A consumer brand wants a small toy robot kit for children of seven and up, made under contract and sold beside its construction sets. The child builds the upper body onto a finished, tested base. The robot is then driven over smooth indoor floors with the brand's existing 38 kHz infrared handset, which is not part of this job. It turns on the spot and plays sounds with lights. Head and arms must take a pose and keep it, and chest and arms should glow. Children will push it along, hold its wheels, lean on it and pull its limbs off. None of that may ruin it, and hair must stay out of the drive.

The built parts use the brand's system: 4.2 mm holes at 12.7 mm pitch, 5/32 inch BSW bolts 9.5 mm long, and square nuts 6.35 mm across and 2 mm thick.

The maker has moulding, die casting, stamping, printing, plating, sewing and assembly shops, and regular suppliers of electronics, wire goods, turned parts, rubber and packaging.

| Target | Value |
|---|---|
| Yearly volume | 60,000 |
| Cost ex works, without handset | at most €9, for a €30 shelf price |
| Height, head level | 150 mm, within 10 mm |
| Footprint of the base | at most 130 × 140 mm |
| Mass with cells | at most 250 g |
| Speed | 0.15 to 0.3 m/s |
| Supply | 4.5 V, disposable cells, opened only with a tool |
| Driving time per set | at least 1 h |
| Handset range | 3 m, from all round |
| Press on the base | 50 N, anywhere on top |
| Push as the head is fitted | 30 N |
| Torque on a posed limb at its stop (EN 71-1) | 0.34 N m |

---

**What a child does to it**

Driving is the light duty. At about 210 g the robot weighs 2.1 N. With a friction of 0.8 each wheel can push at most about 0.8 N before it slips. The hard cases are a held wheel, a hand leaning on the base, a head pushed home and a forearm forced past its stop. The drive is sized for a stalled motor, and the posed joints for being pulled apart and put back.

**Main choices**

| Choice | Taken | Set aside, and why |
|---|---|---|
| Support | two driven wheels and a tail ball | Tracks: two belts and at least two more wheels and axles, for floors that are smooth anyway |
| Head and arms | posed by hand, held by rubber pads | Motors: seven more drives can't fit €9 |
| Reduction | three spur stages, about 73% efficient | Worm and one pair: roughly half the power lost, and a self-locking worm takes the blow when the toy is pushed |
| Cells | three AAA, 34.5 g | Three AA: about 69 g brings the toy to 245 of 250 g, and 43.5 mm of bare cells is wider than the 40.6 mm stern |
| Glow | one lamp feeding three soft light tubes | Lamps in the limbs: wires through every posed joint |

The wheels stand 85 mm apart, and the ball 97 mm behind their axles. Three points always touch the floor. The torso leans back 25°, which puts the neck's ball 55 mm behind the axles, well inside that triangle.

**From motor to floor**

On a 24 mm wheel, 0.15 to 0.3 m/s means 119 to 239 rpm. A cheap brushed motor of size 030 turns at 10,000 rpm under load, so the ratio must lie between 42 and 84. Stages of 8:33, 8:33 and 8:32 give 68:1.

- Rated torque: 0.45 mN m × 68 × 0.73 = 22 mN m. A wheel slips at no more than 0.8 N × 12 mm = 10 mN m, so driving never stalls the motor.
- Stall torque: 2.1 mN m × 68 × 0.73 = 104 mN m, which is 13 N at the last gear's 8 mm pitch radius.
- Last pair: 13 / (3.8 wide × 0.5 module × 0.3 form factor) = 23 MPa. At the 1.5 mm width of the other wheels it would be 58 MPa, too much for the nylon pinion.
- Leant on and pushed: with 25 N on a wheel the floor turns it with up to 25 × 0.8 × 12 = 240 mN m against the braking motor. That is 30 N and 53 MPa on the last pair, too near that limit. Before release the pair must be made stronger, or a slipping clutch put between it and the wheel.

Eight-tooth pinions are weak at the root, so they are shifted outward and the centres spread by 0.16 mm. The compound gears run on 1.5 mm steel pins, which also locate the lid. The lid closes the train against hair. The motor is pressed into a sleeve of the same case, so one moulding sets all four centres.

The wheel overhangs its bearing. If all 50 N comes down on one wheel, the 2 mm axle sees 50 × 2.7 / 0.785 = 172 MPa in the middle of the lid's bearing, which steel wire carries: drawn C10C yields at about 300. A rib of the upper shell bears on the gear case, so its small foot doesn't take that load alone.

**Joints that hold, and let go**

Each ball is 6 mm, and each pad a 3 × 4 mm rubber cylinder. One pad serves all seven joints. An arm of about 8 g with its centre 50 mm out needs 4 N mm. A pad that presses with about 10 N gives 10 × 3 × 0.6 = 18 N mm.

The collar balls are locked between the torso's halves. The cups of head and arms are slit, so they snap off under abuse and go on again. The head's pad pushes straight toward its cup's mouth, so it is squeezed by 0.4 mm instead of 0.6.

The elbow stops at 0 and 100°. The stop acts about 4.25 mm from the pivot, so 0.34 N m becomes 80 N on a web 1.5 mm thick. The web joins both prongs and the root of the fork.

The neck is a curved acetal rod of 4.4 mm. Its axis bows 3.7 mm off the line of the 30 N push, which gives about 16 MPa, against the 65 or so at which acetal yields.

**Supply, signals and leads**

The cells lie side by side in the hull's bottom, behind a door with a captive screw. Ribs keep a reversed cell off the plus plates. A 1.1 A resettable fuse guards the supply, and 0.3 A ones cut off a held motor.

A pushed toy is a generator: 4.5 V at 0.24 m/s means about 19 V at 1 m/s. The switch's off position therefore ties the rail to minus. Switched on, the toy would charge its cells, which can then leak or burst: a diode between plus plate and switch must prevent that, and a clamp must hold the rail under the receiver's 5.5 V. The two belong together: behind the diode alone, the rail would follow the motors up to 19 V. The clamp has to be worked out: it must stay shut at the 5 V of fresh cells, and pass up to (19 − 5.5) V / 5 Ω = 2.7 A from each motor of a toy that is pressed down and pushed, until the motor's fuse opens.

The receiver looks up into a dome on the tail's hump. Its sunk cone turns light from the side down onto the lens.

Leads are soldered at the parts, and those to the board are plugged there. Those to the upper shell lie in loops, so it lifts 40 mm for plugging. Of the board's plugs only the two lamps' are alike, and so are their outputs. Motors, switch, speaker, receiver, lamps, connectors, tail ball, pins, screws and tube rod are bought.

**Materials and processes at 60,000 a year**

| Pieces | Material | Process, and what it asks |
|---|---|---|
| Shells, torso, arms, brackets, gear cases, hubs | ABS | injection moulding; walls mostly 1.2 to 1.6 mm, about 1° draft |
| Head cap | ABS | moulded, then chromed |
| Lenses, eye, dome | PC | moulded in polished cavities |
| Neck, shoulder links, pinions, output gears | acetal | moulded; balls cored to keep walls even |
| Compound gears, ball cap | PA6 | moulded; gear gates sunk under the running face |
| Tyres; pads | natural rubber; EPDM | pressed |
| Axles, bolts | C10C steel | cold headed |
| Nuts, washers; contacts | DC01 steel; brass | blanked |
| Cell springs | spring steel | coiled |
| Board | FR4 | etched and populated |

Hands, arm lenses and compound gears fit both sides, which saves moulds.

**Factory first, child second**

1. Build and grease the two drives, and press on the wheels.
2. Fit contacts, switch, speaker and tail ball to the chassis, then drives and board.
3. Plug in the leads, test under power, and close the shell with four screws.
4. Close the torso round neck, shoulder links and pads, the head round its pad and eye, and each forearm round its hand and upper arm.
5. The child bolts brackets, torso, struts and chest plate together with seven bolts, and plugs in the torso's lead.
6. The child snaps on arms and head, fits the cells and pushes in the tubes.

The longest stack is at the struts: 0.6 washer + 6.35 grip + 2 nut = 8.95 mm, within the 9.5 mm bolt. For service, the same four screws open the base.

**Check against the brief**

| Target | Verdict |
|---|---|
| 60,000 a year | met in the choice of processes |
| €9 | not costed; parts, moulds and labour must be added up before release; hand-posed joints, brushed motors, one pad size, shared moulds and light tubes serve it |
| Height | met, 150.2 mm |
| Footprint | met, about 114 × 125 mm |
| Mass | about 210 g estimated; to be weighed |
| Speed | met by calculation at 4.5 V: 0.18 m/s at rated load, about 0.24 unloaded, and still 0.17 and 0.22 behind the diode, which takes about 0.3 V; missed on cells under about 1.05 V each, where even unloaded it makes only 0.22 × 2.85 / 4.2 = 0.15 m/s; if a test shows that the hour's driving gets there, the ratio must come down |
| 4.5 V, tool-closed door | met |
| 1 h driving | to be tested; about 0.7 Ah / 0.5 A = 1.4 h |
| Handset from all round | missed as direct sight: the torso shades the quarter ahead, which relies on reflected light; a second receiver must look ahead from the upper shell's front, at the cost of one more part and its leads, and still to be worked out are an opening there that the shell's mould can release and a place clear of the deck lamp's leads; 3 m to be tested |
| 50 N press | axle holds; shell, glued dome and lid bearing to be tested |
| 30 N on the head | neck holds; torso roof to be tested |
| 0.34 N m on a limb | missed at the balls of head and arms, which let go at an estimated 75 to 180 N mm and snap on again. The collars' balls can't let go, so the links' stems are 4 mm thick there and see 340 N mm / 6.3 mm³ = 54 MPa, where acetal yields at about 65; 3.5 mm would see 81 MPa. That costs the collars 6° of swing inward and 6° outward, and up to 15° where the links turn forward or back. The collars' cups and the elbows are to be tested, the elbows with the stop web as their weak place. To ask the buyer: does a limb that lets go unharmed pass? If not, the cups of head and arms must lock their balls as the collars do, on thicker stems as well, and withstand a child's pull, since nothing snaps off any more |
| System holes, bolts and nuts | met; the pitch holds in the deck and the brackets' feet, the side and chest bolts stand alone |
| Hair, held wheels, pushing, poses, glow, turning on the spot, sounds | lid, fuses, switch, pads, light tubes, a motor for each wheel and a speaker are there, to be tested; pushing it switched on is missed until diode and clamp are worked out, and pushing it under a leaning hand isn't shown until the last gear pair is settled |

Weak spots that remain:

- An arm raised outward with its link held levers off at an estimated 75 N mm, less than half of what it stands in other directions. A higher cup rim would cost it swing. This stays open until the buyer has answered the question above.
- The tail's housing clears the floor by only 1.8 mm, so rugs will catch it.
- Eight-tooth pinions leave little overlap between teeth, so noise needs a test.

Diode, clamp, second receiver and a stronger last gear pair, or a clutch behind it, are still missing from the model below. It can't be released without them, nor can the cups of head and arms before the buyer has answered.

design.py (build123d, millimetres) builds the pieces and their assembly, and ends with product, the parts list, where each made piece names the folder of its shop programs. Part 1 of 3:

FILE: design.py
"""An infrared toy robot kit on two driven wheels and a tail ball, with a head and arms posed by hand.

+x is the robot's left, -y is forward. Handed pieces are drawn for the left side and mirrored.
"""
import functools
import math

from build123d import *


# ---------------------------------------------------------------- moulding and fits
DRAFT = 1
WALL, THIN = 1.6, 1.3  # base shells; upper body
GRIP, SHAFT_GRIP, ABS_GRIP = 0.08, 0.05, 0.02  # on the diameter: the motor's seat, acetal gears, and ABS round a pin or a knurl, which stands 0.1 over
SLIP, PLAY = 0.1, 0.2  # on the diameter: gears' bearings and seats, running fits
SCREW_D, SCREW_L, SCREW_HEAD = 2, 6, 3.8  # tapping screw 2 x 6
PILOT, CLEAR, BOSS, WELL = 1.6, 2.3, 4.2, 4.4  # its pilot, clearance hole, boss and head well
PILOT_DEPTH = 5.5
PEG, LEAD_IN = 2, 0.3
RIB = 1.2
PAD_D, PAD_L, PAD_CHAMFER, PAD_SEAT, PAD_BOSS, SQUEEZE = 3, 4, 0.3, 2.7, 5, 0.6  # the rubber pad that brakes each posed joint

# ---------------------------------------------------------------- Meccano standard: 5/32 in BSW bolts, 4.2 holes at 1/2 in
HOLE, HOLE_PITCH = 4.2, 12.7
BOLT_D, BOLT_PITCH, BOLT_L = 3.97, 0.794, 9.5
BOLT_HEAD, BOLT_HEAD_H, BOLT_KEY, BOLT_KEY_DEPTH = 6.2, 3.2, 3, 2
NUT, NUT_T = 6.35, 2  # the standard square nut
NUT_SEAT, NUT_FRAME, NUT_RIM, LUG_W, LUG = NUT + PLAY, NUT + 2.4, 0.4, 4, 0.8  # its pocket, and the lugs staked over it
WASHER, WASHER_T, SQUARE_CORNER = 6.6, 0.6, 1

# ---------------------------------------------------------------- hull, bulge, barrels and tail
DECK, KEEL = 52, 15.5  # heights of the deck and of the hull's bottom
BOW, STERN = -4, 81.5
STERN_HALF, STERN_SEAM = 20.3, 30  # half width and seam height at the stern
BEAM_Y, BEAM_HALF, BEAM_SEAM = 18, 25, 38.3  # the same behind the pods
SEAM_KNEE, FRONT_SEAM, TOE_SEAM = 36, 21, 10.5
DECK_END, KEEL_END = 59.5, 68
SIDE_SLOPE, BILGE_SLOPE, HULL_R = 22, 6, 3.5
BULGE_HALF, BULGE_FRONT, BULGE_TOP, BULGE_LEAN, BULGE_R = 20.5, -21.5, 40, 6, 4.2
BARREL_FRONT, BARREL_R, BARREL_END = -16.5, 10.5, 31
BARREL_BACK, BARREL_BOTTOM, BARREL_IN, BARREL_LOW_R = -1.5, 5.3, 19.2, 6.8
BOX_HALF, BOX_Y, BOX_BOTTOM, BOX_R = 12.8, (-14.8, 14), 6.7, 1.9
TAIL_Y, TAIL_R, TAIL_BOTTOM = 85, 8, 1.8
HUMP_Y, HUMP_TOP, HUMP_VENT = (47.5, 64), 56, (5, 63, 1.3, 2.6)  # a slot in each shoulder: x, y, width, length
SHELL_SCREWS = [(15.6, -9, 28.5, 10), (13, 72, 32.5, 7)]  # x, y, the height where pillar and boss meet, the pilot's depth

# ---------------------------------------------------------------- pods: t across, h out of the sloping face, l up along it
POD_SPLAY, POD_LEAN = 36, 35
POD_TOE, POD_BACK, POD_LENGTH = 45.5, -1, 53
POD_IN, POD_OUT = (13.2, -0.8), (39, -6)  # t and h where the seam runs on each side
POD_CROWN, POD_RIDGE, POD_CHEEK = 7.4, 26.5, 30  # h of the front face, t where the cheek starts, its slope
POD_R, POD_TOP_R, POD_TOP_TILT, POD_BLEND = 7, 4.5, 10, 2.5
SOLE, SOLE_HEEL, SOLE_RISE = 3.5, 30, 15
POD_PANELS = [(1.7, 6.6, 19, 43.5, 1.1), (3.5, 9.6, 6.5, 26, 1.8)]  # across the cheek, along it, rise
POD_DIMPLES = [(u, v) for v in (-1, 2.5, 6) for u in (-3, 0.5, 4)]

# ---------------------------------------------------------------- wheel drives, all
AXLE_Y, WHEEL_D, WHEEL_X, HUB_D, HUB_FLANGE, TYRE_STRETCH, TYRE_SHOULDER, TREADS = -12, 24, (40.9, 44.2), 19, (20.6, 0.9), 1, 1, 24
AXLE_D, AXLE_X, AXLE_POINT, AXLE_COLLAR, WHEEL_SEAT = 2, (30, 45), 0.25, (3, 0.6), 1.8
PIN_D, PIN_L, PIN_X = 1.5, 12, 28.4
MODULE, PINION_Z, IDLER_Z, OUTPUT_Z, BACKLASH = 0.5, 8, 33, 32, 0.07
SHIFT, SPREAD, PINION_ADDENDUM, DEDENDUM = 0.4, 0.16, 0.85, 1.4  # the pinions' shift, and what it adds to each centre distance
MESH_ANGLES = (45, 92, -20)  # from the axle to each next shaft
CASE_X, CASE_WALL, GEAR_ROOM, TIP_ROOM, CASE_BEVEL = (30, 38), 1.2, 0.2, 0.35, 0.9
STAGE_X, GEAR_T, END_PLAY = (31.4, 33.2, 35), 1.5, 0.15
OUTPUT_T, OUTPUT_HUB, OUTPUT_RIM = 3.8, 5.4, 11.4  # the output gear's width, and the diameters of its hub and inside its rim
GATE_SINK = 0.5  # keeps the stub of a gear's gate under its running face
COMPOUND_WELL, OUTPUT_WELL = (3, 2.2), (0, 6)  # the gates' wells: from the gear's axis, and across
LID_SCREWS = [(3.1, 38), (5, 14.6)]
FOOT_X, FOOT_Y, FOOT_Z, FOOT_T, FOOT_PEG_X = 25, -8.5, 18, 1.5, 28.2
MOTOR_D, MOTOR_FLATS, MOTOR_L, MOTOR_BOSS, MOTOR_SHAFT, MOTOR_SHAFT_L = 15.5, 12, 18.6, 4, 1.5, 5.5  # can size 030
MOTOR_TAGS, SLEEVE_L, SEAT_L, SADDLE_X = 4.5, 6, 2.8, 15
CRADLE_X, CRADLE_Y = 36.8, (-12.5, 0)
TAIL_BALL, TAIL_MOUTH, CAP_D, CAP_SCREW_Y, CAP_Z = 10, 8.8, 12, 74.6, 23

# ---------------------------------------------------------------- supply and electrics, all
CELL_D, CELL_L, CELL_PIP, CELL_PITCH, CELL_Z = 10.3, 44.3, 1.2, 11, 22.3  # IEC LR03 (AAA)
BAY_HALF, BAY_Y, BAY_TOP = 16.8, (15.5, 65.1), 27.8
DOOR_T, DOOR_LAP, DOOR_SCREW_Y, DOOR_TONGUES, TONGUE_W = 1.3, 0.8, 68.6, (-CELL_PITCH / 2, CELL_PITCH / 2), 3.2  # the tongues stand between the cells
DOOR_SCREW_L, WAIST_D, WAIST_L, INSERT_D, INSERT_L, INSERT_SUNK = 6, 1.5, 2, 3, 4, 0.9  # captive M2 screw in a brass insert
CLIP_D, CLIP_T = 4, 0.4  # DIN 6799 1.5
CONTACT_T, CONTACT_W, CONTACT_LOW, BRIDGE_H, TANG_W, TANG_L, TANG_BEND = 0.5, 4.2, 18.5, 2.4, 3, 3, 60
POLE_GUARD, POLE_MARK = 0.5, (4, 1, 0.3)  # how far the ribs stand before a plus plate (IEC 60086's pip is 0.8 high at least); the marks' length, width and depth
SPRING_D, SPRING_WIRE, SPRING_FITTED, SPRING_FREE = 3.5, 0.35, 4, 7
BOARD_W, BOARD_L, BOARD_T, BOARD_CORNER, BOARD_HOLE = 38, 30, 1.2, 1.5, 2.2
BOARD_Y, BOARD_Z, BOARD_SCREW_X = 32, 35, 15.5
PH, ZH = (2, 1.9, 4.5, 6, 8), (1.5, 1.5, 3.5, 4.5, 5.6)  # JST series: pitch, ends, width, height bare and plugged
SOCKETS = {"supply": (13, 7.5, PH, 2), "receiver": (-13, 7.5, PH, 3), "motors": (0, -11.5, PH, 4), "speaker": (-12, -11.5, ZH, 3),
           "deck lamp": (9.6, -11.5, ZH, 2), "torso lamp": (15.4, -11.5, ZH, 2)}  # place on the board, series and ways: only the lamps' like outputs can be swapped
SPEAKER_D, SPEAKER_H, SPEAKER_Y, SPEAKER_SEAT, SPEAKER_SLOTS = 20, 3.5, 1.9, 1, (-4.5, -1.5, 1.5, 4.5)
SWITCH_Y, SWITCH, SWITCH_KNOB, SWITCH_TRAVEL, SWITCH_PITCH = -10.9, (10.5, 3.6, 4), (4.4, 2, 4.2), 2, 2.5
CLAMP_X, CLAMP_Y, CLAMP_T = 7.9, -9.9, 2
LAMP_D, LAMP_FLANGE, LAMP_L = 5, 5.8, 8.6
RECEIVER, RECEIVER_LENS, RECEIVER_LEADS, RECEIVER_Y = (6, 7, 3), (4.2, 2.4), (1.2, 4), 55
DOME_D, DOME_H, DOME_CONE = 6.6, 6, 2.4  # the light guide over the receiver's lens
DECK_SOCKET, DECK_SOCKET_Y, DECK_SOCKET_DEPTH, SOCKET_PINS = (4.5, 5.9), 30, 3.5, 3.4
WIRE_D, LEAD_X, LEAD_NOTCH = 0.9, 4.9, (2.2, 0.75)  # 28 AWG; the notch that pinches the torso's lead

# ---------------------------------------------------------------- deck brackets
DECK_HOLES = [4.6 + k * HOLE_PITCH for k in range(4)]
BRACKET_X, BRACKET_L, BRACKET_TOP = (10.85, 13.5), 49.5, (43, 5.5)
FLANGE_IN, FLANGE_T = 2.9, 1.5
BRACKET_WINDOW = [(13, 54.5), (38, 54.5), (23.5, 73.5)]
BRACKET_POCKETS = [(1.8, 9.6), (11, 17.4), (18.8, 25.2)]  # along the rear leg
BRACKET_HOLES, BRACKET_HOLE = (14.2, 22), 2.6

# ---------------------------------------------------------------- torso: x across, y backward and z up along its lean
LEAN = 25
SPLIT, BACK = 7, 17  # the halves' seam and the back
CHEST_HALF, CHEST_FRONT, CHEST_Z = 13, -6, (41, 71)
CHEST_BEVEL = (9, 3.3, 47.7)  # half width at the front, y and z where the sides start to narrow
WAIST_HALF, WAIST_FRONT, WAIST_Z = 11.05, -2.2, 25.5
RIB_CAGE = (10.6, -4.8, 29.5, 42)  # half width, front, from, to
BELLY_HALF, BELLY_REAR, BELLY_SIDE, BELLY_Z, BELLY_SHOULDER = 12.2, -2.1, -4.2, 4.4, (23, 34)
BELLY_PAD, BELLY_SKIRT, ARCH = (8.9, 11.3, 6.3, 22.3), (9.5, 10.8, 17, 26.2), (8.4, 12.4)
RIDGE_HALF, RIDGE_FRONT, RIDGE_TOP = 3.9, -13.3, 66
RECESSES, RECESS, RECESS_HOLE = (16.3, 23.8, 31.3), (2.9, 4, 1), 1.6
SIDE_BLOCK = (17.8, 47.5, 71.5, 2.5, 16)  # x, z from and to, y of its front and back
SIDE_FRONT_RIBS = [(14, 17, 59, 71, 1.9), (16, 18.8, 48.2, 71.2, 4.4), (17, 19.8, 50, 62, 5.8)]  # x, z, y of the face
SIDE_BACK_RIBS = [(16, 18.8, 48.2, 65.6, 12.5), (17, 19.8, 50, 62, 8.6), (17, 19.4, 63.5, 70.4, 10.4),
                  (16.8, 18.7, 64.4, 66, 15), (16.8, 18.8, 69.6, 71.2, 15)]  # the last two frame a recess
BACK_PACK = (15, 51, 61, 19.5)  # half width, z from and to, y
SIDE_BOLT, CHEST_BOLT, CHEST_PEG = 33, 45.3, 55
TORSO_SCREWS = [(-9, 65), (9, 65), (0, 28.2)]
SPIGOT_D, SPIGOT_L, WELL_FLOOR = 3.5, 0.9, 2.3  # each screw's boss enters the back half
LEAN_STOP = (12.6, 39.5, 42.5, 2.6)  # x, z from and to, depth: a lug before each bracket
HUB_Z, HUB_OUT, TUBE_RING, TUBE_CORE = 40, 20, 1.7, 3.2
TUBE_D, TUBE_BORE, TUBE_PINCH, TUBE_RIB = 2.6, 2.7, 2.2, 0.8  # a light tube, its sockets, the gap between their ribs and the ribs' diameter
BALL, BALL_CORE, CUP_R, CUP_SLIT, STEM = 6, 1.8, 4.7, 2.2, 3.5
COLLAR, COLLAR_RIM, COLLAR_FOOT, COLLAR_SEAT = (15, SPLIT, 75), 3.3, 8.6, 3  # the last: the pad's seat in each half, which leaves it a sixth of free room
COLLAR_STEM, COLLAR_MOUTH = 4, (12, 51, 42)  # the link's stem there, which can't let go; its reach outward from upright, and fore and aft; the lips stand 5.4 apart
COLLAR_TIE, TIE_CORE = [(8.8, 66.6), (11, 64.8), (14.6, 69.4), (14.6, 70.8), (8.8, 70.8)], (11.4, 69.2, 1.9)  # a cored web from each cup to the screw beside it

# ---------------------------------------------------------------- armour blocks: x and z from and to, y of the face
CHEST_BLOCKS = [(-6.8, 6, 37.8, 69, -17.5), (-3, 7.8, 50.5, 68.8, -17.3), (-14.3, -4, 49, 71.8, -14.6), (1.5, 11.2, 51, 72.2, -14.8),
                (-10.7, -1.4, 31.3, 47, -15.4), (2.2, 10.2, 26.3, 40, -15.2), (3.6, 10.6, 36.6, 52.5, -15.8)]
CHEST_WINGS = [(-17.8, -10.5, 52, 67.3, -12), (7.5, 13.8, 42.8, 58, -12.8)]
CHEST_BRIDGES = [(-7, -4, 50.4, 67.6, -13.2), (3.5, 6.3, 39.2, 52.5, -14.4), (3.5, 9.2, 50, 53.5, -13.4), (3.6, 6, 37, 41, -13.8)]  # join the blocks' hollows
CHEST_RIM, WING_RIM = -10, -7.5
CHEST_LENSES = [(-5.6, 0.6, 48.9, 61.8, -20.5), (-1, 5.8, 51.3, 66.2, -19.9)]
LENS_PEGS, LENS_TUBE = [(-2.6, 52.5), (3, 64)], 59.7
SIDE_LENS, SIDE_LENS_PLUG = (-9.9, -7.4, 57.6, 65.4, -15.5), 1.6
STRUT_BLOCKS = [(-1.9, 2.8, 23.5, 37, 17.7), (-2, 2.7, 12.8, 24.6, 18.5)]  # y and z from and to, x of the face
STRUT_PANEL, STRUT_PANEL_X = [(1.6, 4.6), (11.5, 6.4), (8.5, 28.6), (1.6, 28.6)], 17.9
STRUT_SEAT, STRUT_LIP, STRUT_PEG, STRUT_STRIP = 16, 11.3, (4.8, 10), (2, 6, 17.5, 27.6, 18.3)

# ---------------------------------------------------------------- neck and head (about the neck's ball)
NECK_D, NECK_PATH, NECK_BALL = 4.4, [(12.2, 72.4), (14.4, 78), (9.6, 83.4)], (0, 6.1, 87.9)
NECK_FOOT, NECK_TANG = (4.8, 7.2, 1.2), (2.6, 62)  # square, flanges and their thickness; the tang's width and end
HEAD_SLITS, HEAD_SLIT = (30, 150, 270), (1.1, 4.8)  # directions, width and top: they run on through the head's floor
HEAD_RIM, HEAD_SWING = 2.2, 33  # the cup's rim under the ball, and the stem's reach in its mouth; the lips stand 5.66 apart
HEAD_SQUEEZE, PAD_LAND, PAD_ROOM = 0.4, 1, 3.2  # the head's pad: the land that grips it, and the bore that guides it and lets it swell
HEAD_Y, HEAD_SEAM, HEAD_TOP, HEAD_HALF, HEAD_R, CHIN = (-27, 6.8), 10.7, 20.5, 6, 5, 0.4
JAW_BLOCKS = [(7, -14, 6.8, 3.3), (6.9, -21, -12, 7.3)]  # half width, y from and to, z of the edge
CAP_BLOCKS = [(7, -16.5, -1, 18.4), (6.9, -21, -14, 14.9), (6.5, -3, 5.7, 14.6), (6.95, -3, 6.75, 11.9)]
CROWN_STUD, HEAD_SCREW = -12.5, -14
EYE_D, EYE_OUT = 3.2, 2.2

# ---------------------------------------------------------------- shoulder link (about the collar ball): x and z from and to, y of the face
LINK_L, STEM_LEAN = 17, 38
LINK_BLOCKS = [(3.1, 13.9, 4.4, 23, -4.2), (5, 12, -1, 8, -5.4), (5.4, 11.2, 6, 15.8, -5), (3.7, 8.6, 10.4, 20.8, -5.3)]
LINK_RECESSES = [(6.3, 10, 0.6, 4.6), (7.2, 9.5, 5.8, 9.6)]
LINK_RIB = [(0, 4), (3.6, 4), (3.6, 9), (1, 21), (0, 21)]

# ---------------------------------------------------------------- upper arm (about its ball) and forearm (about the elbow)
ARM_L, ARM_RIM, ARM_CUP_FOOT, ARM_SLIT_FOOT = 27.5, 2.6, -3.6, -3.2
ARM_CUP_TILT, ARM_SWING = 28, 35  # the mouth's axis and the stem's reach about it; the lips stand 5.73 apart
INNER_PRONG, OUTER_PRONG, PRONG_R, PIVOT = (-1.2, 1.5), (4.6, 7.4), 3, 3
ARM_TOP, ARM_BACK, FORK_Z = 2.3, 5, -19
ARM_BLOCK, ARM_STRIP = (-0.9, 6.2, -18.6, -5, -4.8), (-22.5, -10, 8)
ELBOW_BENT, ELBOW_HEEL, ELBOW_STEP, WEB_T, ARM_PAD_TILT = 100, 5, 5, 1.5, 55
FOREARM_SPLIT, FOREARM_Y, FOREARM_HALF, FOREARM_IN, FOREARM_OUT = 1.7, (-33.5, -5.8), 6.8, -3, 6.4
FOREARM_PANELS = [(-21, -9.5, -2.6, 4.6, -3.6), (-31.5, -22.2, -4.6, 3.2, -3.8)]  # y and z from and to, x of the face
ARMOUR_PANELS = [(-33, -21, -5.2, 3, 7.6), (-20, -7, 3.4, 6.2, 7.1), (-30, -22, 3.9, 6.2, 7)]
ARMOUR_RECESS = (-25.8, -23, -1.6, 2.2, 6.9)
ELBOW_PLATE, WRIST_SCREW = (-3.6, 4, 4.3), -26.8
THUMB, THUMB_ANGLE = [(0, -2.6), (4.5, -3.4), (15, -2.2), (15, 2.4), (4.5, 3.4), (0, 2.6)], 18
HAND_T, TANG_HALF, PALM_END, PALM_HALF, FINGER = 3, 3.6, -43, 5.7, (-54, 0.9)
FINGER_WEB = (-47.7, 2.7)  # end and thickness: the fingers are one under their crease as far as the fork
KNUCKLES, KNUCKLE_CREASE, CREASE, PALM_HOLLOW = (-36.5, -45.5), -38.6, 0.5, (-44, -38, -2.2, 2.2, 0.8)
ARM_LENS, ARM_LENS_X, ARM_LENS_PEGS, SOCKET_DEPTH = (-19.5, -4.5, 2.5), 9.2, (-12.5, -17), 5
UNDER_LENS, UNDER_LENS_T = (-26, -12.5, -10), 3
LENS_SHELF, LENS_FLANGE = THIN + SLIP - FOREARM_HALF, 1.2  # the under lens's flange inside the forearm
LENS_RIBS, LENS_RIB = (-20, sum(ARM_LENS_PEGS) / 2), 1.1  # y and thickness of the ribs behind that flange

# ---------------------------------------------------------------- pose: turned out, rolled out, swung back; elbows bent
LINK_POSE = {"L": (5, 4, -18), "R": (12, -4, -3)}
ARM_POSE = {"L": (16, -2, -16), "R": (5, -3, -4)}
ELBOW_POSE = {"L": 47, "R": 92}
SIDES = {"L": 1, "R": -1}
# The balls' ranges from that pose
NECK_RANGE = {"tilt": [-28, 28], "lean": [-15, 16], "turn": [-45, 58]}
COLLAR_RANGE = {"L": {"tilt": [-9, 25], "lean": [-42, 34], "turn": [-45, 33]}, "R": {"tilt": [-17, 15], "lean": [-30, 45], "turn": [-65, 30]}}
SHOULDER_RANGE = {"L": {"tilt": [-22, 35], "lean": [-58, 32], "turn": [-45, 30]}, "R": {"tilt": [-40, 20], "lean": [-22, 68], "turn": [-30, 48]}}


def sin(angle):
    return math.sin(math.radians(angle))


def cos(angle):
    return math.cos(math.radians(angle))


def tan(angle):
    return math.tan(math.radians(angle))


X, Y, Z = Vector(1, 0, 0), Vector(0, 1, 0), Vector(0, 0, 1)
FRONT, SIDE = Plane.XZ, Plane.YZ  # sketches on FRONT are (x, z) and rise toward -y; on SIDE (y, z), toward +x
TORSO = Pos(0, 0, DECK) * Rot(-LEAN, 0, 0)
OUTWARD, ACROSS = Vector(sin(POD_SPLAY), -cos(POD_SPLAY), 0), Vector(cos(POD_SPLAY), sin(POD_SPLAY), 0)
POD_AXIS, POD_FACE = Z * cos(POD_LEAN) - OUTWARD * sin(POD_LEAN), OUTWARD * cos(POD_LEAN) + Z * sin(POD_LEAN)
AXLE_Z = WHEEL_D / 2
RATIO = (IDLER_Z / PINION_Z) ** 2 * OUTPUT_Z / PINION_Z
SHAFTS = [(AXLE_Y, AXLE_Z)]  # axle, second gear, first gear, motor
for count, angle in zip((OUTPUT_Z, IDLER_Z, IDLER_Z), MESH_ANGLES):
    reach = MODULE * (count + PINION_Z) / 2 + SPREAD
    SHAFTS.append((SHAFTS[-1][0] + reach * cos(angle), SHAFTS[-1][1] + reach * sin(angle)))
BOX_FLOOR, BAY_ROOF, SIDE_NUT_X, ROOF = BOX_BOTTOM + WALL, BAY_TOP + THIN, WAIST_HALF - THIN - 0.1, SIDE_BLOCK[2]
RECEIVER_FACE, INSERT_Z, OUTPUT_END = HUMP_TOP - WALL, KEEL + DOOR_T + INSERT_SUNK, STAGE_X[2] + OUTPUT_T
BALL_SEAT, PAD_OFF = BALL + SLIP, BALL / 2 + PAD_D / 2 - SQUEEZE
COLLAR_PAD, ARM_PAD = (COLLAR[0], COLLAR[2] - PAD_OFF), (PAD_OFF * sin(ARM_PAD_TILT), -PAD_OFF * cos(ARM_PAD_TILT))
HEAD_PAD_Z, ELBOW_PAD_Y, ELBOW_PAD_X = BALL / 2 - HEAD_SQUEEZE, SQUEEZE - PRONG_R - PAD_D / 2, INNER_PRONG[1] - PAD_L
DECK_BOLTS = [(k * HOLE_PITCH / 2, y) for k in SIDES.values() for y in (DECK_HOLES[0], DECK_HOLES[-1])]
DECK_NUTS = [Plane((x, y, DECK - WALL - NUT_T), x_dir=X, z_dir=-Z) for x, y in DECK_BOLTS]
CHEST_NUT = Plane((0, RIDGE_FRONT + THIN + NUT_T, CHEST_BOLT), x_dir=X, z_dir=Y)


# ================================================================ features that many pieces use
def pad(outline, base, top, corner=0.0, edge=0.0, on=Plane.XY, taper=DRAFT):
    """A drafted block from base to top over an outline: (u0, u1, v0, v1) or points. corner and edge round it."""
    if isinstance(outline, tuple):
        u0, u1, v0, v1 = outline
        outline = [(u0, v0), (u1, v0), (u1, v1), (u0, v1)]
    with BuildPart() as block:
        with BuildSketch() as plan:
            Polygon(*outline, align=None)
            if corner:
                fillet(plan.vertices(), corner)
        extrude(amount=abs(top - base))
        if taper:
            draft(block.faces().sort_by(Axis.Z)[1:-1], Plane.XY, taper)
        if edge:
            fillet(block.faces().sort_by(Axis.Z)[-1].edges(), edge)
        if top < base:
            mirror(about=Plane.XY, mode=Mode.REPLACE)
    return block.part.moved(on.offset(base).location)


def post(u, v, diameter, base, top, on=Plane.XY, taper=0.0, lead=0.0):
    """A round boss, pin or hole from base to top, narrowing by taper, with a chamfer of lead at its top."""
    length, r = abs(top - base), diameter / 2
    tip = r - length * tan(taper)
    with BuildPart() as round_one:
        with BuildSketch(Plane.XZ):
            Polygon((0, 0), (r, 0), *([(tip, length - lead), (tip - lead, length)] if lead else [(tip, length)]), (0, length), align=None)
        revolve()
    return round_one.part.moved(on.location * Pos(u, v, base) * Rot(180 * (top < base), 0, 0))


def pilot(u, v, base, top, on=Plane.XY):
    """The cored hole that a tapping screw cuts its thread in."""
    return post(u, v, PILOT + 0.05, base, top, on, 0.6)


def lead_in(u, v, diameter, mouth, inward, on=Plane.XY):
    """The chamfer at a bore's mouth; inward is 1 or -1."""
    return post(u, v, diameter + 2 * LEAD_IN, mouth, mouth + inward * 2 * LEAD_IN, on, 45)


def cuboid(x0, x1, y0, y1, z0, z1):
    return pad((x0, x1, y0, y1), z0, z1, taper=0)


def ball(centre, radius):
    with BuildPart() as sphere:
        Sphere(radius)
    return sphere.part.moved(Pos(centre))


def hewn(facets, radius=0.0, inset=0.0):
    """The convex body behind facets (normal, point) with all edges rounded; inset gives the room inside a wall."""
    with BuildPart() as body:
        Box(300, 300, 300)
        for normal, point in facets:
            normal = Vector(normal).normalized()
            split(bisect_by=Plane(Vector(point) - normal * max(radius, inset), z_dir=normal), keep=Keep.BOTTOM)
        if radius > inset:
            offset(amount=radius - inset, kind=Kind.ARC)
    return body.part


def through(a, b, toward, lean=0.0):
    """The facet through the points a and b that faces most nearly toward, turned about them by lean."""
    along = (Vector(b) - Vector(a)).normalized()
    normal = Vector(toward) - along * along.dot(Vector(toward))
    return normal.rotate(Axis((0, 0, 0), along), lean), Vector(a)


def both(*facets):
    """Facets and their mirror images."""
    return [(Vector(side * Vector(n).X, Vector(n).Y, Vector(n).Z), Vector(side * Vector(p).X, Vector(p).Y, Vector(p).Z)) for n, p in facets for side in (1, -1)]


def pair(shape):
    return [shape, shape.mirror(Plane.YZ)]


def grown(outline, by):
    u0, u1, v0, v1 = outline[:4]
    return u0 - by, u1 + by, v0 - by, v1 + by


def around(u, v, width, height):
    return u - width / 2, u + width / 2, v - height / 2, v + height / 2


def nut_lugs(face, staked=True):
    """Two lugs on the frame round a nut, whose free face is given: moulded upright, and staked hot over its edges."""
    inner, outer = NUT_SEAT / 2, NUT_FRAME / 2 - 0.1
    reach = NUT / 2 - LUG if staked else inner
    top = LUG if staked else LUG * (outer - NUT / 2 + LUG) / (outer - inner)
    return [pad((-LUG_W / 2, LUG_W / 2, *sorted((way * reach, way * outer))), 0, top, on=face, taper=0) for way in (1, -1)]


def funnel(swing, length):
    """A cup's mouth about z. It leads the ball in, and the stem lies along it at the end of its swing, so that the stop is at the cup's outer edge."""
    return post(0, 0, STEM / cos(swing), 0, length, taper=-swing)


def tube_seat(on):
    """The socket for a light tube's end, along z from its mouth: a lead-in, a clear bore, and two ribs that pinch the soft rod."""
    with BuildPart() as seat:
        add([post(0, 0, TUBE_BORE, 0, SOCKET_DEPTH, on), lead_in(0, 0, TUBE_BORE, 0, 1, on)])
        add([post(0, way * (TUBE_PINCH + TUBE_RIB) / 2, TUBE_RIB, SOCKET_DEPTH, 1, on, lead=LEAD_IN) for way in (1, -1)], mode=Mode.SUBTRACT)
    return seat.part


def mirrored(shape):
    with BuildPart() as other:
        add(shape)
        mirror(about=Plane.YZ, mode=Mode.REPLACE)
    return other.part


# ================================================================ base: outer bodies
def on_pod(t, h, l=0.0):
    return OUTWARD * POD_TOE + Z * TOE_SEAM + ACROSS * t + POD_FACE * h + POD_AXIS * l


CHEEK = Plane(on_pod(POD_RIDGE, POD_CROWN), x_dir=ACROSS * cos(POD_CHEEK) - POD_FACE * sin(POD_CHEEK), z_dir=ACROSS * sin(POD_CHEEK) + POD_FACE * cos(POD_CHEEK))
POD_TOP = Plane(on_pod(POD_RIDGE - 3, 0, POD_LENGTH + 0.5), x_dir=ACROSS * cos(POD_TOP_TILT) - POD_AXIS * sin(POD_TOP_TILT), z_dir=POD_AXIS * cos(POD_TOP_TILT) + ACROSS * sin(POD_TOP_TILT))
BEAM_LINE = (STERN_HALF, STERN, STERN_SEAM), (BEAM_HALF, BEAM_Y, BEAM_SEAM)


def pod_facets(way):
    """way: 1 drafts the walls for the upper shell, -1 for the chassis."""
    lean = POD_FACE * way * tan(1.2)
    return [(lean - ACROSS, on_pod(*POD_IN)), (lean + ACROSS, on_pod(*POD_OUT)), (POD_FACE, CHEEK.origin), (CHEEK.z_dir, CHEEK.origin),
            (Z * way * tan(DRAFT) - OUTWARD, OUTWARD * POD_BACK + Z * BEAM_SEAM), (-Z, Z * SOLE)]


@functools.cache
def under_seam():
    """All that lies under the seam between the upper shell and the chassis."""
    ramp = through(on_pod(*POD_IN), on_pod(*POD_OUT), POD_FACE)
    stern = through((0, SEAM_KNEE, BEAM_SEAM), (0, STERN, STERN_SEAM), Z)
    bay = [OUTWARD * s + ACROSS * (POD_IN[0] + POD_OUT[0]) / 2 for s in (8, 70)]
    with BuildPart() as under:
        add(hewn([*both(ramp), stern, (Z, Z * BEAM_SEAM)]))
        add(pad([(p.X, p.Y) for p in bay] + [(-p.X, p.Y) for p in bay[::-1]], FRONT_SEAM, DECK, taper=0), mode=Mode.SUBTRACT)
        add(hewn([(Z, Z * TOE_SEAM)]))
    return under.part


@functools.cache
def upper_body(inset=0.0):
    """Hull, bulge, barrels, pods and tail as the upper shell shows them; they run on below the seam."""
    bottom = (-Z, Z * 4)
    eaves = [Vector(p) + Z * 3 for p in BEAM_LINE]
    hull = [(Z, Z * DECK), bottom, (Z * tan(DRAFT) - Y, (0, BOW, BULGE_TOP)), (Z * tan(DRAFT) + Y, (0, STERN, STERN_SEAM)),
            through((0, DECK_END, DECK), (0, STERN, STERN_SEAM + 1.6), Y),
            *both(through(*BEAM_LINE, X, DRAFT + 0.6), through(*eaves, X, SIDE_SLOPE))]
    bulge = [(Z, Z * BULGE_TOP), bottom, (Y, Y * 6), (Z * tan(BULGE_LEAN) - Y, (0, BULGE_FRONT, FRONT_SEAM)),
             *both((X + Z * tan(DRAFT), (BULGE_HALF, 0, FRONT_SEAM)))]
    tail = [(Z, Z * HUMP_TOP), bottom, (Z * tan(DRAFT) - Y, (0, HUMP_Y[0], DECK)), (Z * tan(DRAFT) + Y, (0, TAIL_Y + TAIL_R, STERN_SEAM)),
            through((0, HUMP_Y[1], HUMP_TOP), (0, TAIL_Y + TAIL_R, STERN_SEAM + 1.6), Y), *both((X + Z * tan(DRAFT), (TAIL_R, 0, STERN_SEAM)))]
    with BuildPart() as pod:
        add(hewn(pod_facets(1), POD_R, inset))
        split(bisect_by=POD_TOP.offset(-inset), keep=Keep.BOTTOM)
        fillet(pod.faces().filter_by(POD_TOP).sort_by(Axis.Z)[-1].edges(), POD_TOP_R - inset)
    with BuildPart() as body:
        add(hewn(hull, HULL_R, inset))
        add(pair(pod.part))
        fillet([e for e in body.edges(Select.NEW) if e.bounding_box().max.Z > TOE_SEAM], POD_BLEND + inset)
        add(hewn(bulge, BULGE_R, inset))
        add(hewn(tail, TAIL_R - 1, inset))
        add(post(BARREL_FRONT + BARREL_R, FRONT_SEAM - 0.5, 2 * (BARREL_R - inset), -BARREL_END - inset, BARREL_END + inset, SIDE))
    return body.part


@functools.cache
def lower_body(inset=0.0):
    """Hull, bulge, box, barrels, soles and tail as the chassis shows them; they run on above the seam."""
    top, down = (Z, Z * 46), Z * -tan(DRAFT)
    hull = [top, (-Z, Z * KEEL), (down - Y, (0, BOW, FRONT_SEAM)), (down + Y, (0, STERN, STERN_SEAM)),
            through((0, KEEL_END, KEEL), (0, STERN, STERN_SEAM - 1.6), Y), *both(through(*BEAM_LINE, X, -BILGE_SLOPE))]
    heel = (OUTWARD * -sin(SOLE_RISE) - Z * cos(SOLE_RISE), OUTWARD * SOLE_HEEL + Z * SOLE)
    barrel = [(Z, Z * 30), (-Z, Z * BARREL_BOTTOM), (down - Y, (0, BARREL_FRONT, FRONT_SEAM)), (down + Y, (0, BARREL_BACK, FRONT_SEAM)), (X, X * 42)]
    with BuildPart() as housing:
        add(hewn(barrel, BARREL_LOW_R, inset))
        end = Plane((BARREL_IN + inset, 0, FRONT_SEAM), z_dir=down - X)
        split(bisect_by=end, keep=Keep.BOTTOM)
        fillet(housing.faces().sort_by(Axis.X)[0].edges(), 2.2 - inset)
    with BuildPart() as body:
        add(hewn(hull, HULL_R - 0.7, inset))
        add(pad(grown((-BULGE_HALF, BULGE_HALF, BULGE_FRONT, 6), -inset), FRONT_SEAM + 1, KEEL - 0.5 + inset, BULGE_R - inset, 2.4 - inset))
        add(pad(grown((-BOX_HALF, BOX_HALF, *BOX_Y), -inset), KEEL + 2.5, BOX_BOTTOM + inset, BOX_R + 0.3 - inset, max(1 - inset, 0)))
        add(pad(grown((-BARREL_END + 4, BARREL_END - 4, BARREL_FRONT + 0.6, BARREL_BACK - 1), -inset), FRONT_SEAM + 1, KEEL + 0.5 + inset))
        add(pad(grown((-TAIL_R + 0.5, TAIL_R - 0.5, DECK_END - 4, TAIL_Y + 2), -inset), STERN_SEAM + 6, KEEL + inset, 2.4 - inset, 1.8 - inset))
        with BuildPart(mode=Mode.PRIVATE) as column:
            add(post(0, TAIL_Y, 2 * (TAIL_R + 0.1 - inset), STERN_SEAM + 4, TAIL_BOTTOM + inset, taper=0.7))
            fillet(column.edges().sort_by(Axis.Z)[0], 2.9 - inset)
        add(column.part)
        add(pair(housing.part))
        add(pair(hewn([*pod_facets(-1), heel], POD_R, inset)))
    return body.part


RECEIVER_PLAN = (-RECEIVER[0] / 2, RECEIVER[0] / 2, -RECEIVER[0] / 2, RECEIVER[1] - RECEIVER[0] / 2)  # about its lens


def wheel_opening():
    return pad((CASE_X[0] + 3, WHEEL_X[1] + 1.1, AXLE_Y - 10.9, AXLE_Y + 12.7), 0, AXLE_Z + 3, 1)


def deck_openings():
    """Bolt holes, the lamp's seat, and last the pocket of the torso's socket, the dome's seat and the hump's slots."""
    return [*(post(x, y, HOLE, DECK + 1, DECK - WALL - 0.5) for x, y in DECK_BOLTS),
            post(0, DECK_HOLES[0], LAMP_D + SLIP, DECK + 1, DECK - WALL - 0.5), pad(around(0, DECK_SOCKET_Y, 1.4, 3.8), DECK, DECK - DECK_SOCKET_DEPTH - 2, 0.5, taper=0),
            pad(grown(around(0, DECK_SOCKET_Y, *DECK_SOCKET), 0.15), DECK + 1, DECK - DECK_SOCKET_DEPTH, 0.3, taper=0.6),
            post(0, RECEIVER_Y, DOME_D + PLAY, HUMP_TOP + 1, RECEIVER_FACE - 0.1), *pair(pad(around(*HUMP_VENT), HUMP_TOP + 1, DECK - 1, 0.5, taper=0))]


@functools.cache
def upper_shell_body():
    with BuildPart() as inside:
        for x, y, z, _ in SHELL_SCREWS:
            add(pair(post(x, y, BOSS + 0.6, DECK, z - 1, taper=0.7, lead=0.3)))
        for y in (DECK_HOLES[0], DECK_HOLES[-1]):  # frames that hold the nuts
            add(pad(around(0, y, HOLE_PITCH + NUT_FRAME, NUT_FRAME), DECK, DECK - WALL - NUT_T - NUT_RIM, 1))
            add([*pair(pad(around(HOLE_PITCH / 2, y, NUT_SEAT, NUT_SEAT), DECK - WALL, DECK - 5, taper=0)),
                 pad(around(0, y, NUT + 1, 4.2), DECK - WALL, DECK - 5, taper=0), post(0, y, LAMP_FLANGE + 0.1, DECK - WALL, DECK - 5)], mode=Mode.SUBTRACT)
        add(pair(pad(around(RECEIVER[0] / 2 + 1.5, RECEIVER_Y + 2, 3, RIB), HUMP_TOP, RECEIVER_FACE - 2.4, taper=0.5)))  # clock the receiver
        add(pad(grown(around(0, DECK_SOCKET_Y, *DECK_SOCKET), RIB + 0.15), DECK, DECK - DECK_SOCKET_DEPTH - RIB, 1))
        with BuildPart(mode=Mode.PRIVATE) as cradle:  # takes the wheel's load off the gear case
            add(pad(around(CRADLE_X, sum(CRADLE_Y) / 2, RIB + 0.1, CRADLE_Y[1] - CRADLE_Y[0]), HUMP_TOP, SHAFTS[2][1] + 4, taper=0.5))
            add(post(*SHAFTS[2], 2 * (CHAMBERS[2] + CASE_WALL) + PLAY, *CASE_X, SIDE), mode=Mode.SUBTRACT)
        add(pair(cradle.part))
        for half, foot in ((TAIL_R, STERN_SEAM), (CAP_D / 2, CAP_Z + THIN + SLIP)):  # takes the tail ball's load off its cap
            add(pad(around(0, TAIL_Y, 2 * half, RIB), BULGE_TOP, foot, taper=0.5))
        add(upper_body(WALL / 2), mode=Mode.INTERSECT)
    with BuildPart() as shell:
        add(upper_body())
        for u0, u1, l0, l1, rise in POD_PANELS:
            with BuildSketch(CHEEK.offset(-0.2), mode=Mode.PRIVATE) as panel:
                with Locations(((u0 + u1) / 2, (l0 + l1) / 2)):
                    RectangleRounded(u1 - u0, l1 - l0, 0.6)
            add(pair(extrude(panel.sketch, amount=rise + 0.4, dir=Z, mode=Mode.PRIVATE)))
        add([s for u, v in POD_DIMPLES for s in pair(ball(POD_TOP.from_local_coords((u, v, 0.75)), 1))], mode=Mode.SUBTRACT)
        add(upper_body(WALL), mode=Mode.SUBTRACT)
        add(under_seam(), mode=Mode.SUBTRACT)
        add(inside.part)
        add(deck_openings(), mode=Mode.SUBTRACT)
        add(pad(grown(RECEIVER_PLAN, SLIP), RECEIVER_FACE, RECEIVER_FACE - RECEIVER[2], taper=0).moved(Pos(0, RECEIVER_Y, 0)), mode=Mode.SUBTRACT)
        add([s for x, y, z, depth in SHELL_SCREWS for s in pair(pilot(x, y, z - 1, z - 1 + depth))], mode=Mode.SUBTRACT)
    return shell.part


def make_upper_shell(staked=True):
    with BuildPart() as shell:
        add(upper_shell_body())
        add([lug for face in DECK_NUTS for lug in nut_lugs(face, staked)])
    return shell.part


def make_receiver_dome():
    """It stands 4.4 above the hump and passes infrared; its sunk cone turns light from all round down onto the receiver's lens."""
    bore, r = RECEIVER_LENS[0] / 2 + PLAY, DOME_D / 2
    with BuildPart() as dome:
        with BuildSketch(Plane.XZ) as profile:
            Polygon((bore, 0), (r - LEAD_IN, 0), (r, LEAD_IN), (r - 0.1, DOME_H), (DOME_CONE, DOME_H), (0, DOME_H - DOME_CONE),
                    (0, RECEIVER_LENS[1] + PLAY), (bore - 0.05, RECEIVER_LENS[1] + PLAY), align=None)
            fillet(profile.vertices().group_by(Axis.Y)[-1].sort_by(Axis.X)[-1], 0.6)
        revolve()
    return dome.part


# ================================================================ base: chassis and what it carries
CONTACT_Y = BAY_Y[0] + 0.15, BAY_Y[1] - 0.15 - CONTACT_T
CELLS_X, PLUS_WAYS = (-CELL_PITCH, 0, CELL_PITCH), (-1, 1, -1)
TANG_ROOT, SWITCH_BACK = BAY_ROOF - 0.2, BOX_FLOOR + SWITCH[2]
DOOR = (-BAY_HALF - DOOR_LAP, BAY_HALF + DOOR_LAP, BAY_Y[0] - THIN, BAY_Y[1] + DOOR_LAP)
DOOR_EAR = around(0, DOOR_SCREW_Y - 1.5, 6.4, 9.4)


def bay_room():
    """The cells' bay with the door's recess, the windows for its tongues, and a plus and a minus over each cell."""
    length, width, depth = POLE_MARK
    with BuildPart() as room:
        add(pad((-BAY_HALF, BAY_HALF, *BAY_Y), KEEL, BAY_TOP, 0.8, taper=0.6))
        add([pad(DOOR, KEEL - 0.2, KEEL + DOOR_T, 1, taper=0), pad(DOOR_EAR, KEEL - 0.2, KEEL + DOOR_T, 2, taper=0)])
        add([pad(around(x, DOOR[2] + 1, TONGUE_W + 0.6, 2), KEEL, KEEL + 3, taper=0) for x in DOOR_TONGUES])
        for x, way in zip(CELLS_X, PLUS_WAYS):
            plus, minus = (BAY_Y[0] + 6, BAY_Y[1] - 6)[::-way]
            add([pad(bar, BAY_TOP - 0.1, BAY_TOP + depth, taper=0) for bar in (around(x, plus, length, width), around(x, plus, width, length), around(x, minus, length, width))])
    return room.part


def pole_guards():
    """Ribs beside each plus plate: a cell's pip passes between them, the flat end of a reversed cell stays off the plate."""
    faces = {-1: (BAY_Y[0] - 0.3, CONTACT_Y[0] + CONTACT_T + POLE_GUARD), 1: (CONTACT_Y[1] - POLE_GUARD, BAY_Y[1] + 0.3)}
    return [pad((*sorted(x + k * (CONTACT_W / 2 + PLAY + r) for r in (0, RIB)), *faces[way]), BAY_TOP + 0.3, CONTACT_LOW + BRIDGE_H + PLAY, edge=0.4, taper=0.5)
            for x, way in zip(CELLS_X, PLUS_WAYS) for k in (1, -1)]


def screw_wells():
    """The shell screws' wells in the chassis' pillars."""
    return [s for x, y, z, _ in SHELL_SCREWS for s in pair(post(x, y, WELL + 0.3, KEEL - 2, z - 2.4, taper=0.7))]


def insert_hole():
    """The insert's seat, sunk to leave room for the screw's clip."""
    return post(0, DOOR_SCREW_Y, INSERT_D, KEEL, INSERT_Z + INSERT_L + 1) + post(0, DOOR_SCREW_Y, CLIP_D + 0.6, KEEL, INSERT_Z)


def floor_openings():
    """Speaker slots, the switch's slot, the tail ball's mouth and the wheels' openings."""
    return [*(pad(around(x, SPEAKER_Y, 1.3, 11), BOX_BOTTOM - 1, BOX_FLOOR + 0.5, 0.6, taper=0) for x in SPEAKER_SLOTS),
            pad(around(0, SWITCH_Y, SWITCH_KNOB[0] + SWITCH_TRAVEL + 0.8, SWITCH_KNOB[1] + 0.4), BOX_BOTTOM - 1, BOX_FLOOR + 0.5, taper=0),
            post(0, TAIL_Y, TAIL_MOUTH, 0, TAIL_BALL / 2), *pair(wheel_opening())]


def motor_can(grow, x0, x1, taper=0):
    """The flat-sided can's outline along the motor's axis."""
    with BuildPart() as can:
        with BuildSketch(SIDE.offset(x0)):
            Circle(MOTOR_D / 2 + grow)
            Rectangle(MOTOR_FLATS + 2 * grow, 2 * MOTOR_D, mode=Mode.INTERSECT)
        extrude(amount=x1 - x0, taper=taper)
    return can.part


@functools.cache
def make_chassis():
    motor_y, motor_z = SHAFTS[3]
    with BuildPart() as inside:
        add(pad(grown((-BAY_HALF, BAY_HALF, *BAY_Y), THIN), KEEL, BAY_ROOF, 1.5, taper=0.6))
        add(pad((-BAY_HALF - 2.2, BAY_HALF + 2.2, BAY_Y[0], BAY_Y[1] + 2.2), KEEL, KEEL + DOOR_T + THIN, 1.5))
        add(pad(grown(DOOR_EAR, THIN), KEEL, INSERT_Z + THIN, 2))
        add(post(0, DOOR_SCREW_Y, 2 * INSERT_D - 0.2, KEEL, INSERT_Z + INSERT_L + 2.2, taper=DRAFT))
        add(post(0, CAP_SCREW_Y, BOSS, KEEL, CAP_Z, taper=DRAFT))
        add(pair(post(BOARD_SCREW_X, BOARD_Y, BOSS + 0.2, BAY_TOP, BOARD_Z, taper=DRAFT)))
        add(pair(post(FOOT_X, FOOT_Y, BOSS + 0.4, BARREL_BOTTOM, FOOT_Z, taper=DRAFT)))
        add(pair(pad((FOOT_X + 1, FOOT_PEG_X + 1.35, FOOT_Y - 1.25, FOOT_Y + 1.25), BARREL_BOTTOM, FOOT_Z, 0.8, taper=0.6)))
        add(pair(post(FOOT_PEG_X, FOOT_Y, PEG, FOOT_Z, FOOT_Z + FOOT_T + LEAD_IN, lead=LEAD_IN)))  # takes the drive's side load
        for x, y, z, _ in SHELL_SCREWS:
            add(pair(post(x, y, WELL + 2.7, KEEL, z, taper=0.7)))
        with BuildPart(mode=Mode.PRIVATE) as saddle:
            add(pad(around(SADDLE_X, motor_y, THIN, MOTOR_FLATS + 3), KEEL, motor_z - 4.5))
            add(motor_can(0.1, SADDLE_X - 2, SADDLE_X + 2).moved(Pos(0, motor_y, motor_z)), mode=Mode.SUBTRACT)
        add(pair(saddle.part))
        back = CASE_X[0] - MOTOR_L - PLAY  # a post behind each motor keeps it in its sleeve
        add(pair(pad((back - 2.6, back + 0.1, motor_y + 2.9, motor_y + 4.7), BOX_BOTTOM, motor_z - 2, edge=0.5, taper=0.5)))
        add(pair(post(CLAMP_X, CLAMP_Y, BOSS + 0.2, BOX_BOTTOM, SWITCH_BACK, taper=DRAFT)))
        add(post(0, SPEAKER_Y, SPEAKER_D - 0.4, BOX_BOTTOM, BOX_FLOOR + SPEAKER_SEAT))
        add(post(0, SPEAKER_Y, SPEAKER_D - 3, BOX_FLOOR, KEEL), mode=Mode.SUBTRACT)
        add(pair(pad(around(SPEAKER_D / 2 + 1.1, SPEAKER_Y, 2, THIN), BOX_BOTTOM, BOX_FLOOR + 2.9, taper=0)))
        add(pair(pad(around(SWITCH[0] / 2 + 0.7, SWITCH_Y - 1, 1.2, 4), BOX_BOTTOM, BOX_FLOOR + 2.5, taper=0)))
        add(post(0, TAIL_Y, 2 * TAIL_R, TAIL_BOTTOM, TAIL_BALL / 2 + 1.5))
        add(lower_body(WALL / 2) + pad((-BAY_HALF - 2.5, BAY_HALF + 2.5, -13, 76), KEEL + 4, DECK, taper=0), mode=Mode.INTERSECT)
    with BuildPart() as chassis:
        add(lower_body())
        add(lower_body(WALL), mode=Mode.SUBTRACT)
        add(under_seam(), mode=Mode.INTERSECT)
        add(inside.part)
        add([bay_room(), *screw_wells(), *floor_openings()], mode=Mode.SUBTRACT)
        for y in (BAY_Y[0] + 12, BAY_Y[1] - 12):  # saddles that keep the cells apart
            with BuildPart(mode=Mode.PRIVATE) as saddle:
                add(pad(around(0, y, 2 * BAY_HALF + 1, 1.1), BAY_TOP + 0.3, BAY_TOP - 3.3, taper=0.5))
                add([post(x, CELL_Z, CELL_D + 0.4, -y - 1, -y + 1, FRONT) for x in CELLS_X], mode=Mode.SUBTRACT)
            add(saddle.part)
        add(pole_guards())
        holes = [insert_hole(), post(0, CAP_SCREW_Y, PILOT, CAP_Z, CAP_Z - PILOT_DEPTH), *pair(post(CLAMP_X, CLAMP_Y, PILOT, SWITCH_BACK, SWITCH_BACK - SCREW_L + CLAMP_T - 0.6)),
                 *pair(post(BOARD_SCREW_X, BOARD_Y, PILOT, BOARD_Z, BOARD_Z - PILOT_DEPTH)), *pair(pilot(FOOT_X, FOOT_Y, FOOT_Z, FOOT_Z - 9)),
                 *(s for x, y, z, _ in SHELL_SCREWS for s in pair(post(x, y, CLEAR, z - 3, z) + post(x, y, BOSS + 0.3, z - 1, z + 1))),
                 *(cuboid(*around(x, y + CONTACT_T / 2, TANG_W + PLAY, CONTACT_T + PLAY), BAY_TOP, BAY_ROOF + 1) for x in CELLS_X for y in CONTACT_Y),
                 ball((0, TAIL_Y, TAIL_BALL / 2), TAIL_BALL / 2 + PLAY) + post(0, TAIL_Y, TAIL_BALL + 2 * PLAY - 0.02, TAIL_BALL / 2, TAIL_BALL)]
        add(holes, mode=Mode.SUBTRACT)
    return chassis.part


def make_battery_door():
    with BuildPart() as door:
        add([pad(grown(outline, -PLAY), KEEL, KEEL + DOOR_T, r) for outline, r in ((DOOR, 1), (DOOR_EAR, 2))])
        for x in DOOR_TONGUES:
            step = [(DOOR[2] + 1.6, KEEL + 1), (DOOR[2] + 1, KEEL + 2.85), (DOOR[2] - 1.6, KEEL + 2.85), (DOOR[2] - 1.6, KEEL + 2.1),
                    (DOOR[2] - 1.1, KEEL + WALL + 0.1), (DOOR[2] + PLAY, KEEL + WALL + 0.1), (DOOR[2] + PLAY, KEEL + 1)]
            add(pad(step, x - TONGUE_W / 2, x + TONGUE_W / 2, on=SIDE, taper=0))
        add(post(0, DOOR_SCREW_Y, CLEAR, KEEL - 1, KEEL + 2), mode=Mode.SUBTRACT)
    return door.part

def make_switch_clamp():
    with BuildPart() as clamp:
        add(pad((-CLAMP_X - 2.5, CLAMP_X + 2.5, CLAMP_Y - 2.8, CLAMP_Y + 2.5), SWITCH_BACK, SWITCH_BACK + CLAMP_T, 1.5))
        add(pad((-3.6, 3.6, SWITCH_Y - 4, SWITCH_Y + 1), SWITCH_BACK, SWITCH_BACK + CLAMP_T, 0.6, taper=0), mode=Mode.SUBTRACT)
        add(pair(post(CLAMP_X, CLAMP_Y, CLEAR, SWITCH_BACK, SWITCH_BACK + CLAMP_T)), mode=Mode.SUBTRACT)
    return clamp.part


def contact_outline(cells):
    """An upright plate with a tang before each cell; a bridge's two are joined under the ribs: x, z and the corner's radius."""
    half, top, tang, tip = CONTACT_W / 2, BAY_TOP, TANG_W / 2, TANG_ROOT + math.radians(TANG_BEND) * 1.5 * CONTACT_T + TANG_L
    points = [(-half, CONTACT_LOW), ((cells - 1) * CELL_PITCH + half, CONTACT_LOW)]
    for x in (k * CELL_PITCH for k in reversed(range(cells))):
        points += [(x + half, top), (x + tang, top), (x + tang, tip), (x - tang, tip), (x - tang, top), (x - half, top)]
        if x:
            points += [(x - half, CONTACT_LOW + BRIDGE_H), (x - CELL_PITCH + half, CONTACT_LOW + BRIDGE_H)]
    return [(x, z, 1 if z == CONTACT_LOW else CONTACT_T / 2) for x, z in points]


def flat_contact(cells):
    with BuildPart() as plate:
        with BuildSketch() as blank:
            Polygon(*(corner[:2] for corner in contact_outline(cells)), align=None)
            for x, z, radius in contact_outline(cells):
                fillet(blank.vertices().sort_by_distance((x, z, 0))[0], radius)
        extrude(amount=CONTACT_T)
    return plate.part


def contact(cells):
    """The plate with its tangs bent over the bay's roof."""
    hinge = Axis((0, TANG_ROOT, -CONTACT_T), -X)
    with BuildPart() as plate:
        add(flat_contact(cells))
        split(bisect_by=Plane((0, TANG_ROOT, 0), z_dir=-Y))
        for root in plate.faces().filter_by(Axis.Y).group_by(Axis.Y)[-1]:
            revolve(root, hinge, TANG_BEND)
            extrude(root.rotate(hinge, TANG_BEND), amount=TANG_L)
    return plate.part


def make_end_contact():
    return contact(1)


def make_bridge_contact():
    return contact(2)


def make_cell_spring():
    with BuildPart() as spring:
        with BuildSketch():
            Circle(SPRING_D / 2)
            Circle(SPRING_D / 2 - SPRING_WIRE, mode=Mode.SUBTRACT)
        extrude(amount=SPRING_FITTED)
    return spring.part


def make_ball_cap():
    with BuildPart() as cap:
        add(post(0, TAIL_Y, CAP_D, CAP_Z + THIN, TAIL_BALL + 0.1, taper=DRAFT, lead=0.4))
        add(pad((-2.6, 2.6, CAP_SCREW_Y - 2.6, TAIL_Y - 2), CAP_Z + THIN, CAP_Z, 2, taper=0))
        add(post(0, TAIL_Y, CAP_D - 2 * THIN, CAP_Z + THIN, TAIL_BALL + 0.1 + THIN, taper=DRAFT), mode=Mode.SUBTRACT)
        add(post(0, CAP_SCREW_Y, CLEAR, CAP_Z - 1, CAP_Z + 2), mode=Mode.SUBTRACT)
    return cap.part


def make_board():
    with BuildPart() as board:
        with BuildSketch():
            RectangleRounded(BOARD_W, BOARD_L, BOARD_CORNER)
            with Locations((-BOARD_SCREW_X, 0), (BOARD_SCREW_X, 0)):
                Circle(BOARD_HOLE / 2, mode=Mode.SUBTRACT)
        extrude(amount=BOARD_T)
    return board.part


# ================================================================ wheel drives
def tip_radius(count):
    return MODULE * (count / 2 + (PINION_ADDENDUM + SHIFT if count == PINION_Z else 1))


def teeth(count):
    """A spur gear of 20 degrees with a tooth on +x and fully rounded roots; pinions are shifted out."""
    shift = SHIFT if count == PINION_Z else 0
    pitch, tip = MODULE * count / 2, tip_radius(count)
    base, root = pitch * cos(20), pitch - MODULE * (DEDENDUM - shift)

    def involute(r):
        return math.sqrt(max((r / base) ** 2 - 1, 0)) - math.acos(min(base / r, 1))

    def flank(r):
        return math.degrees((MODULE * (math.pi / 2 + 2 * shift * tan(20)) - BACKLASH) / 2 / pitch + involute(pitch) - involute(r))

    def at(r, angle):
        return r * cos(angle), r * sin(angle)

    low = max(base, root + MODULE / 2)
    with BuildSketch() as gear:
        with BuildLine():
            for k in range(count):
                here, following = 360 * k / count, 360 * (k + 1) / count
                radii = low, (low + tip) / 2, tip
                ThreePointArc(*(at(r, here - flank(r)) for r in radii))
                Line(at(tip, here - flank(tip)), at(tip, here + flank(tip)))
                ThreePointArc(*(at(r, here + flank(r)) for r in radii))
                ThreePointArc(at(low, here + flank(low)), at(root, (here + following) / 2), at(low, following - flank(low)))
        make_face()
    return gear.sketch


PINION_DEPTH, COMPOUND_L = CASE_X[0] + MOTOR_SHAFT_L - STAGE_X[0], OUTPUT_END + GEAR_ROOM - END_PLAY - STAGE_X[1]


def make_pinion():
    """It is pressed on until the shaft's tip meets the floor of its bore."""
    with BuildPart() as gear:
        extrude(teeth(PINION_Z), amount=PINION_DEPTH + 1)
        add([post(0, 0, MOTOR_SHAFT - SHAFT_GRIP, 0, PINION_DEPTH), lead_in(0, 0, MOTOR_SHAFT - SHAFT_GRIP, 0, 1)], mode=Mode.SUBTRACT)
    return gear.part


def gate_well(offset, across):
    return post(offset, 0, across, 0, GATE_SINK, taper=10 * DRAFT)


def make_compound_gear():
    with BuildPart() as gear:
        extrude(teeth(IDLER_Z), amount=GEAR_T)
        extrude(teeth(PINION_Z), amount=COMPOUND_L)
        Hole((PIN_D + SLIP) / 2)
        add([lead_in(0, 0, PIN_D + SLIP, 0, 1), gate_well(*COMPOUND_WELL)], mode=Mode.SUBTRACT)
    return gear.part


def make_output_gear():
    """It goes on over the axle's plain inner end and stops on the collar, which lies in its face."""
    collar_d, collar_t = AXLE_COLLAR
    with BuildPart() as gear:
        extrude(teeth(OUTPUT_Z), amount=OUTPUT_T)
        Hole((AXLE_D - SHAFT_GRIP) / 2)
        add([post(0, 0, collar_d + PLAY, OUTPUT_T - collar_t, OUTPUT_T), lead_in(0, 0, AXLE_D - SHAFT_GRIP, OUTPUT_T - collar_t, -1), gate_well(*OUTPUT_WELL)], mode=Mode.SUBTRACT)
        with BuildSketch(Plane.XZ) as hollow:  # cored out between hub and rim
            Polygon((OUTPUT_HUB / 2, OUTPUT_T), (OUTPUT_HUB / 2 + 0.05, WALL), (OUTPUT_RIM / 2 - 0.05, WALL), (OUTPUT_RIM / 2, OUTPUT_T), align=None)
            fillet(hollow.vertices().group_by(Axis.Y)[0], 0.5)
        revolve(mode=Mode.SUBTRACT)
    return gear.part


def axle_profile():
    """Radius and length from the inner end: journal and gear seat, collar, outer journal, and the wheel's seat, whose knurl passes the lid's bore."""
    r, seat, (collar_d, collar_t) = AXLE_D / 2, WHEEL_SEAT / 2, AXLE_COLLAR
    collar, step, end = (x - AXLE_X[0] for x in (OUTPUT_END, WHEEL_X[0], AXLE_X[1]))
    return [(0, 0), (r - AXLE_POINT, 0), (r, AXLE_POINT), (r, collar - collar_t), (collar_d / 2, collar - collar_t), (collar_d / 2, collar), (r, collar),
            (r, step - 0.2), (seat, step), (seat, end - AXLE_POINT), (seat - AXLE_POINT, end), (0, end)]


def make_axle():
    """Knurled under the output gear and the wheel."""
    with BuildPart() as axle:
        with BuildSketch(Plane.XZ):
            Polygon(*axle_profile(), align=None)
        revolve()
    return axle.part
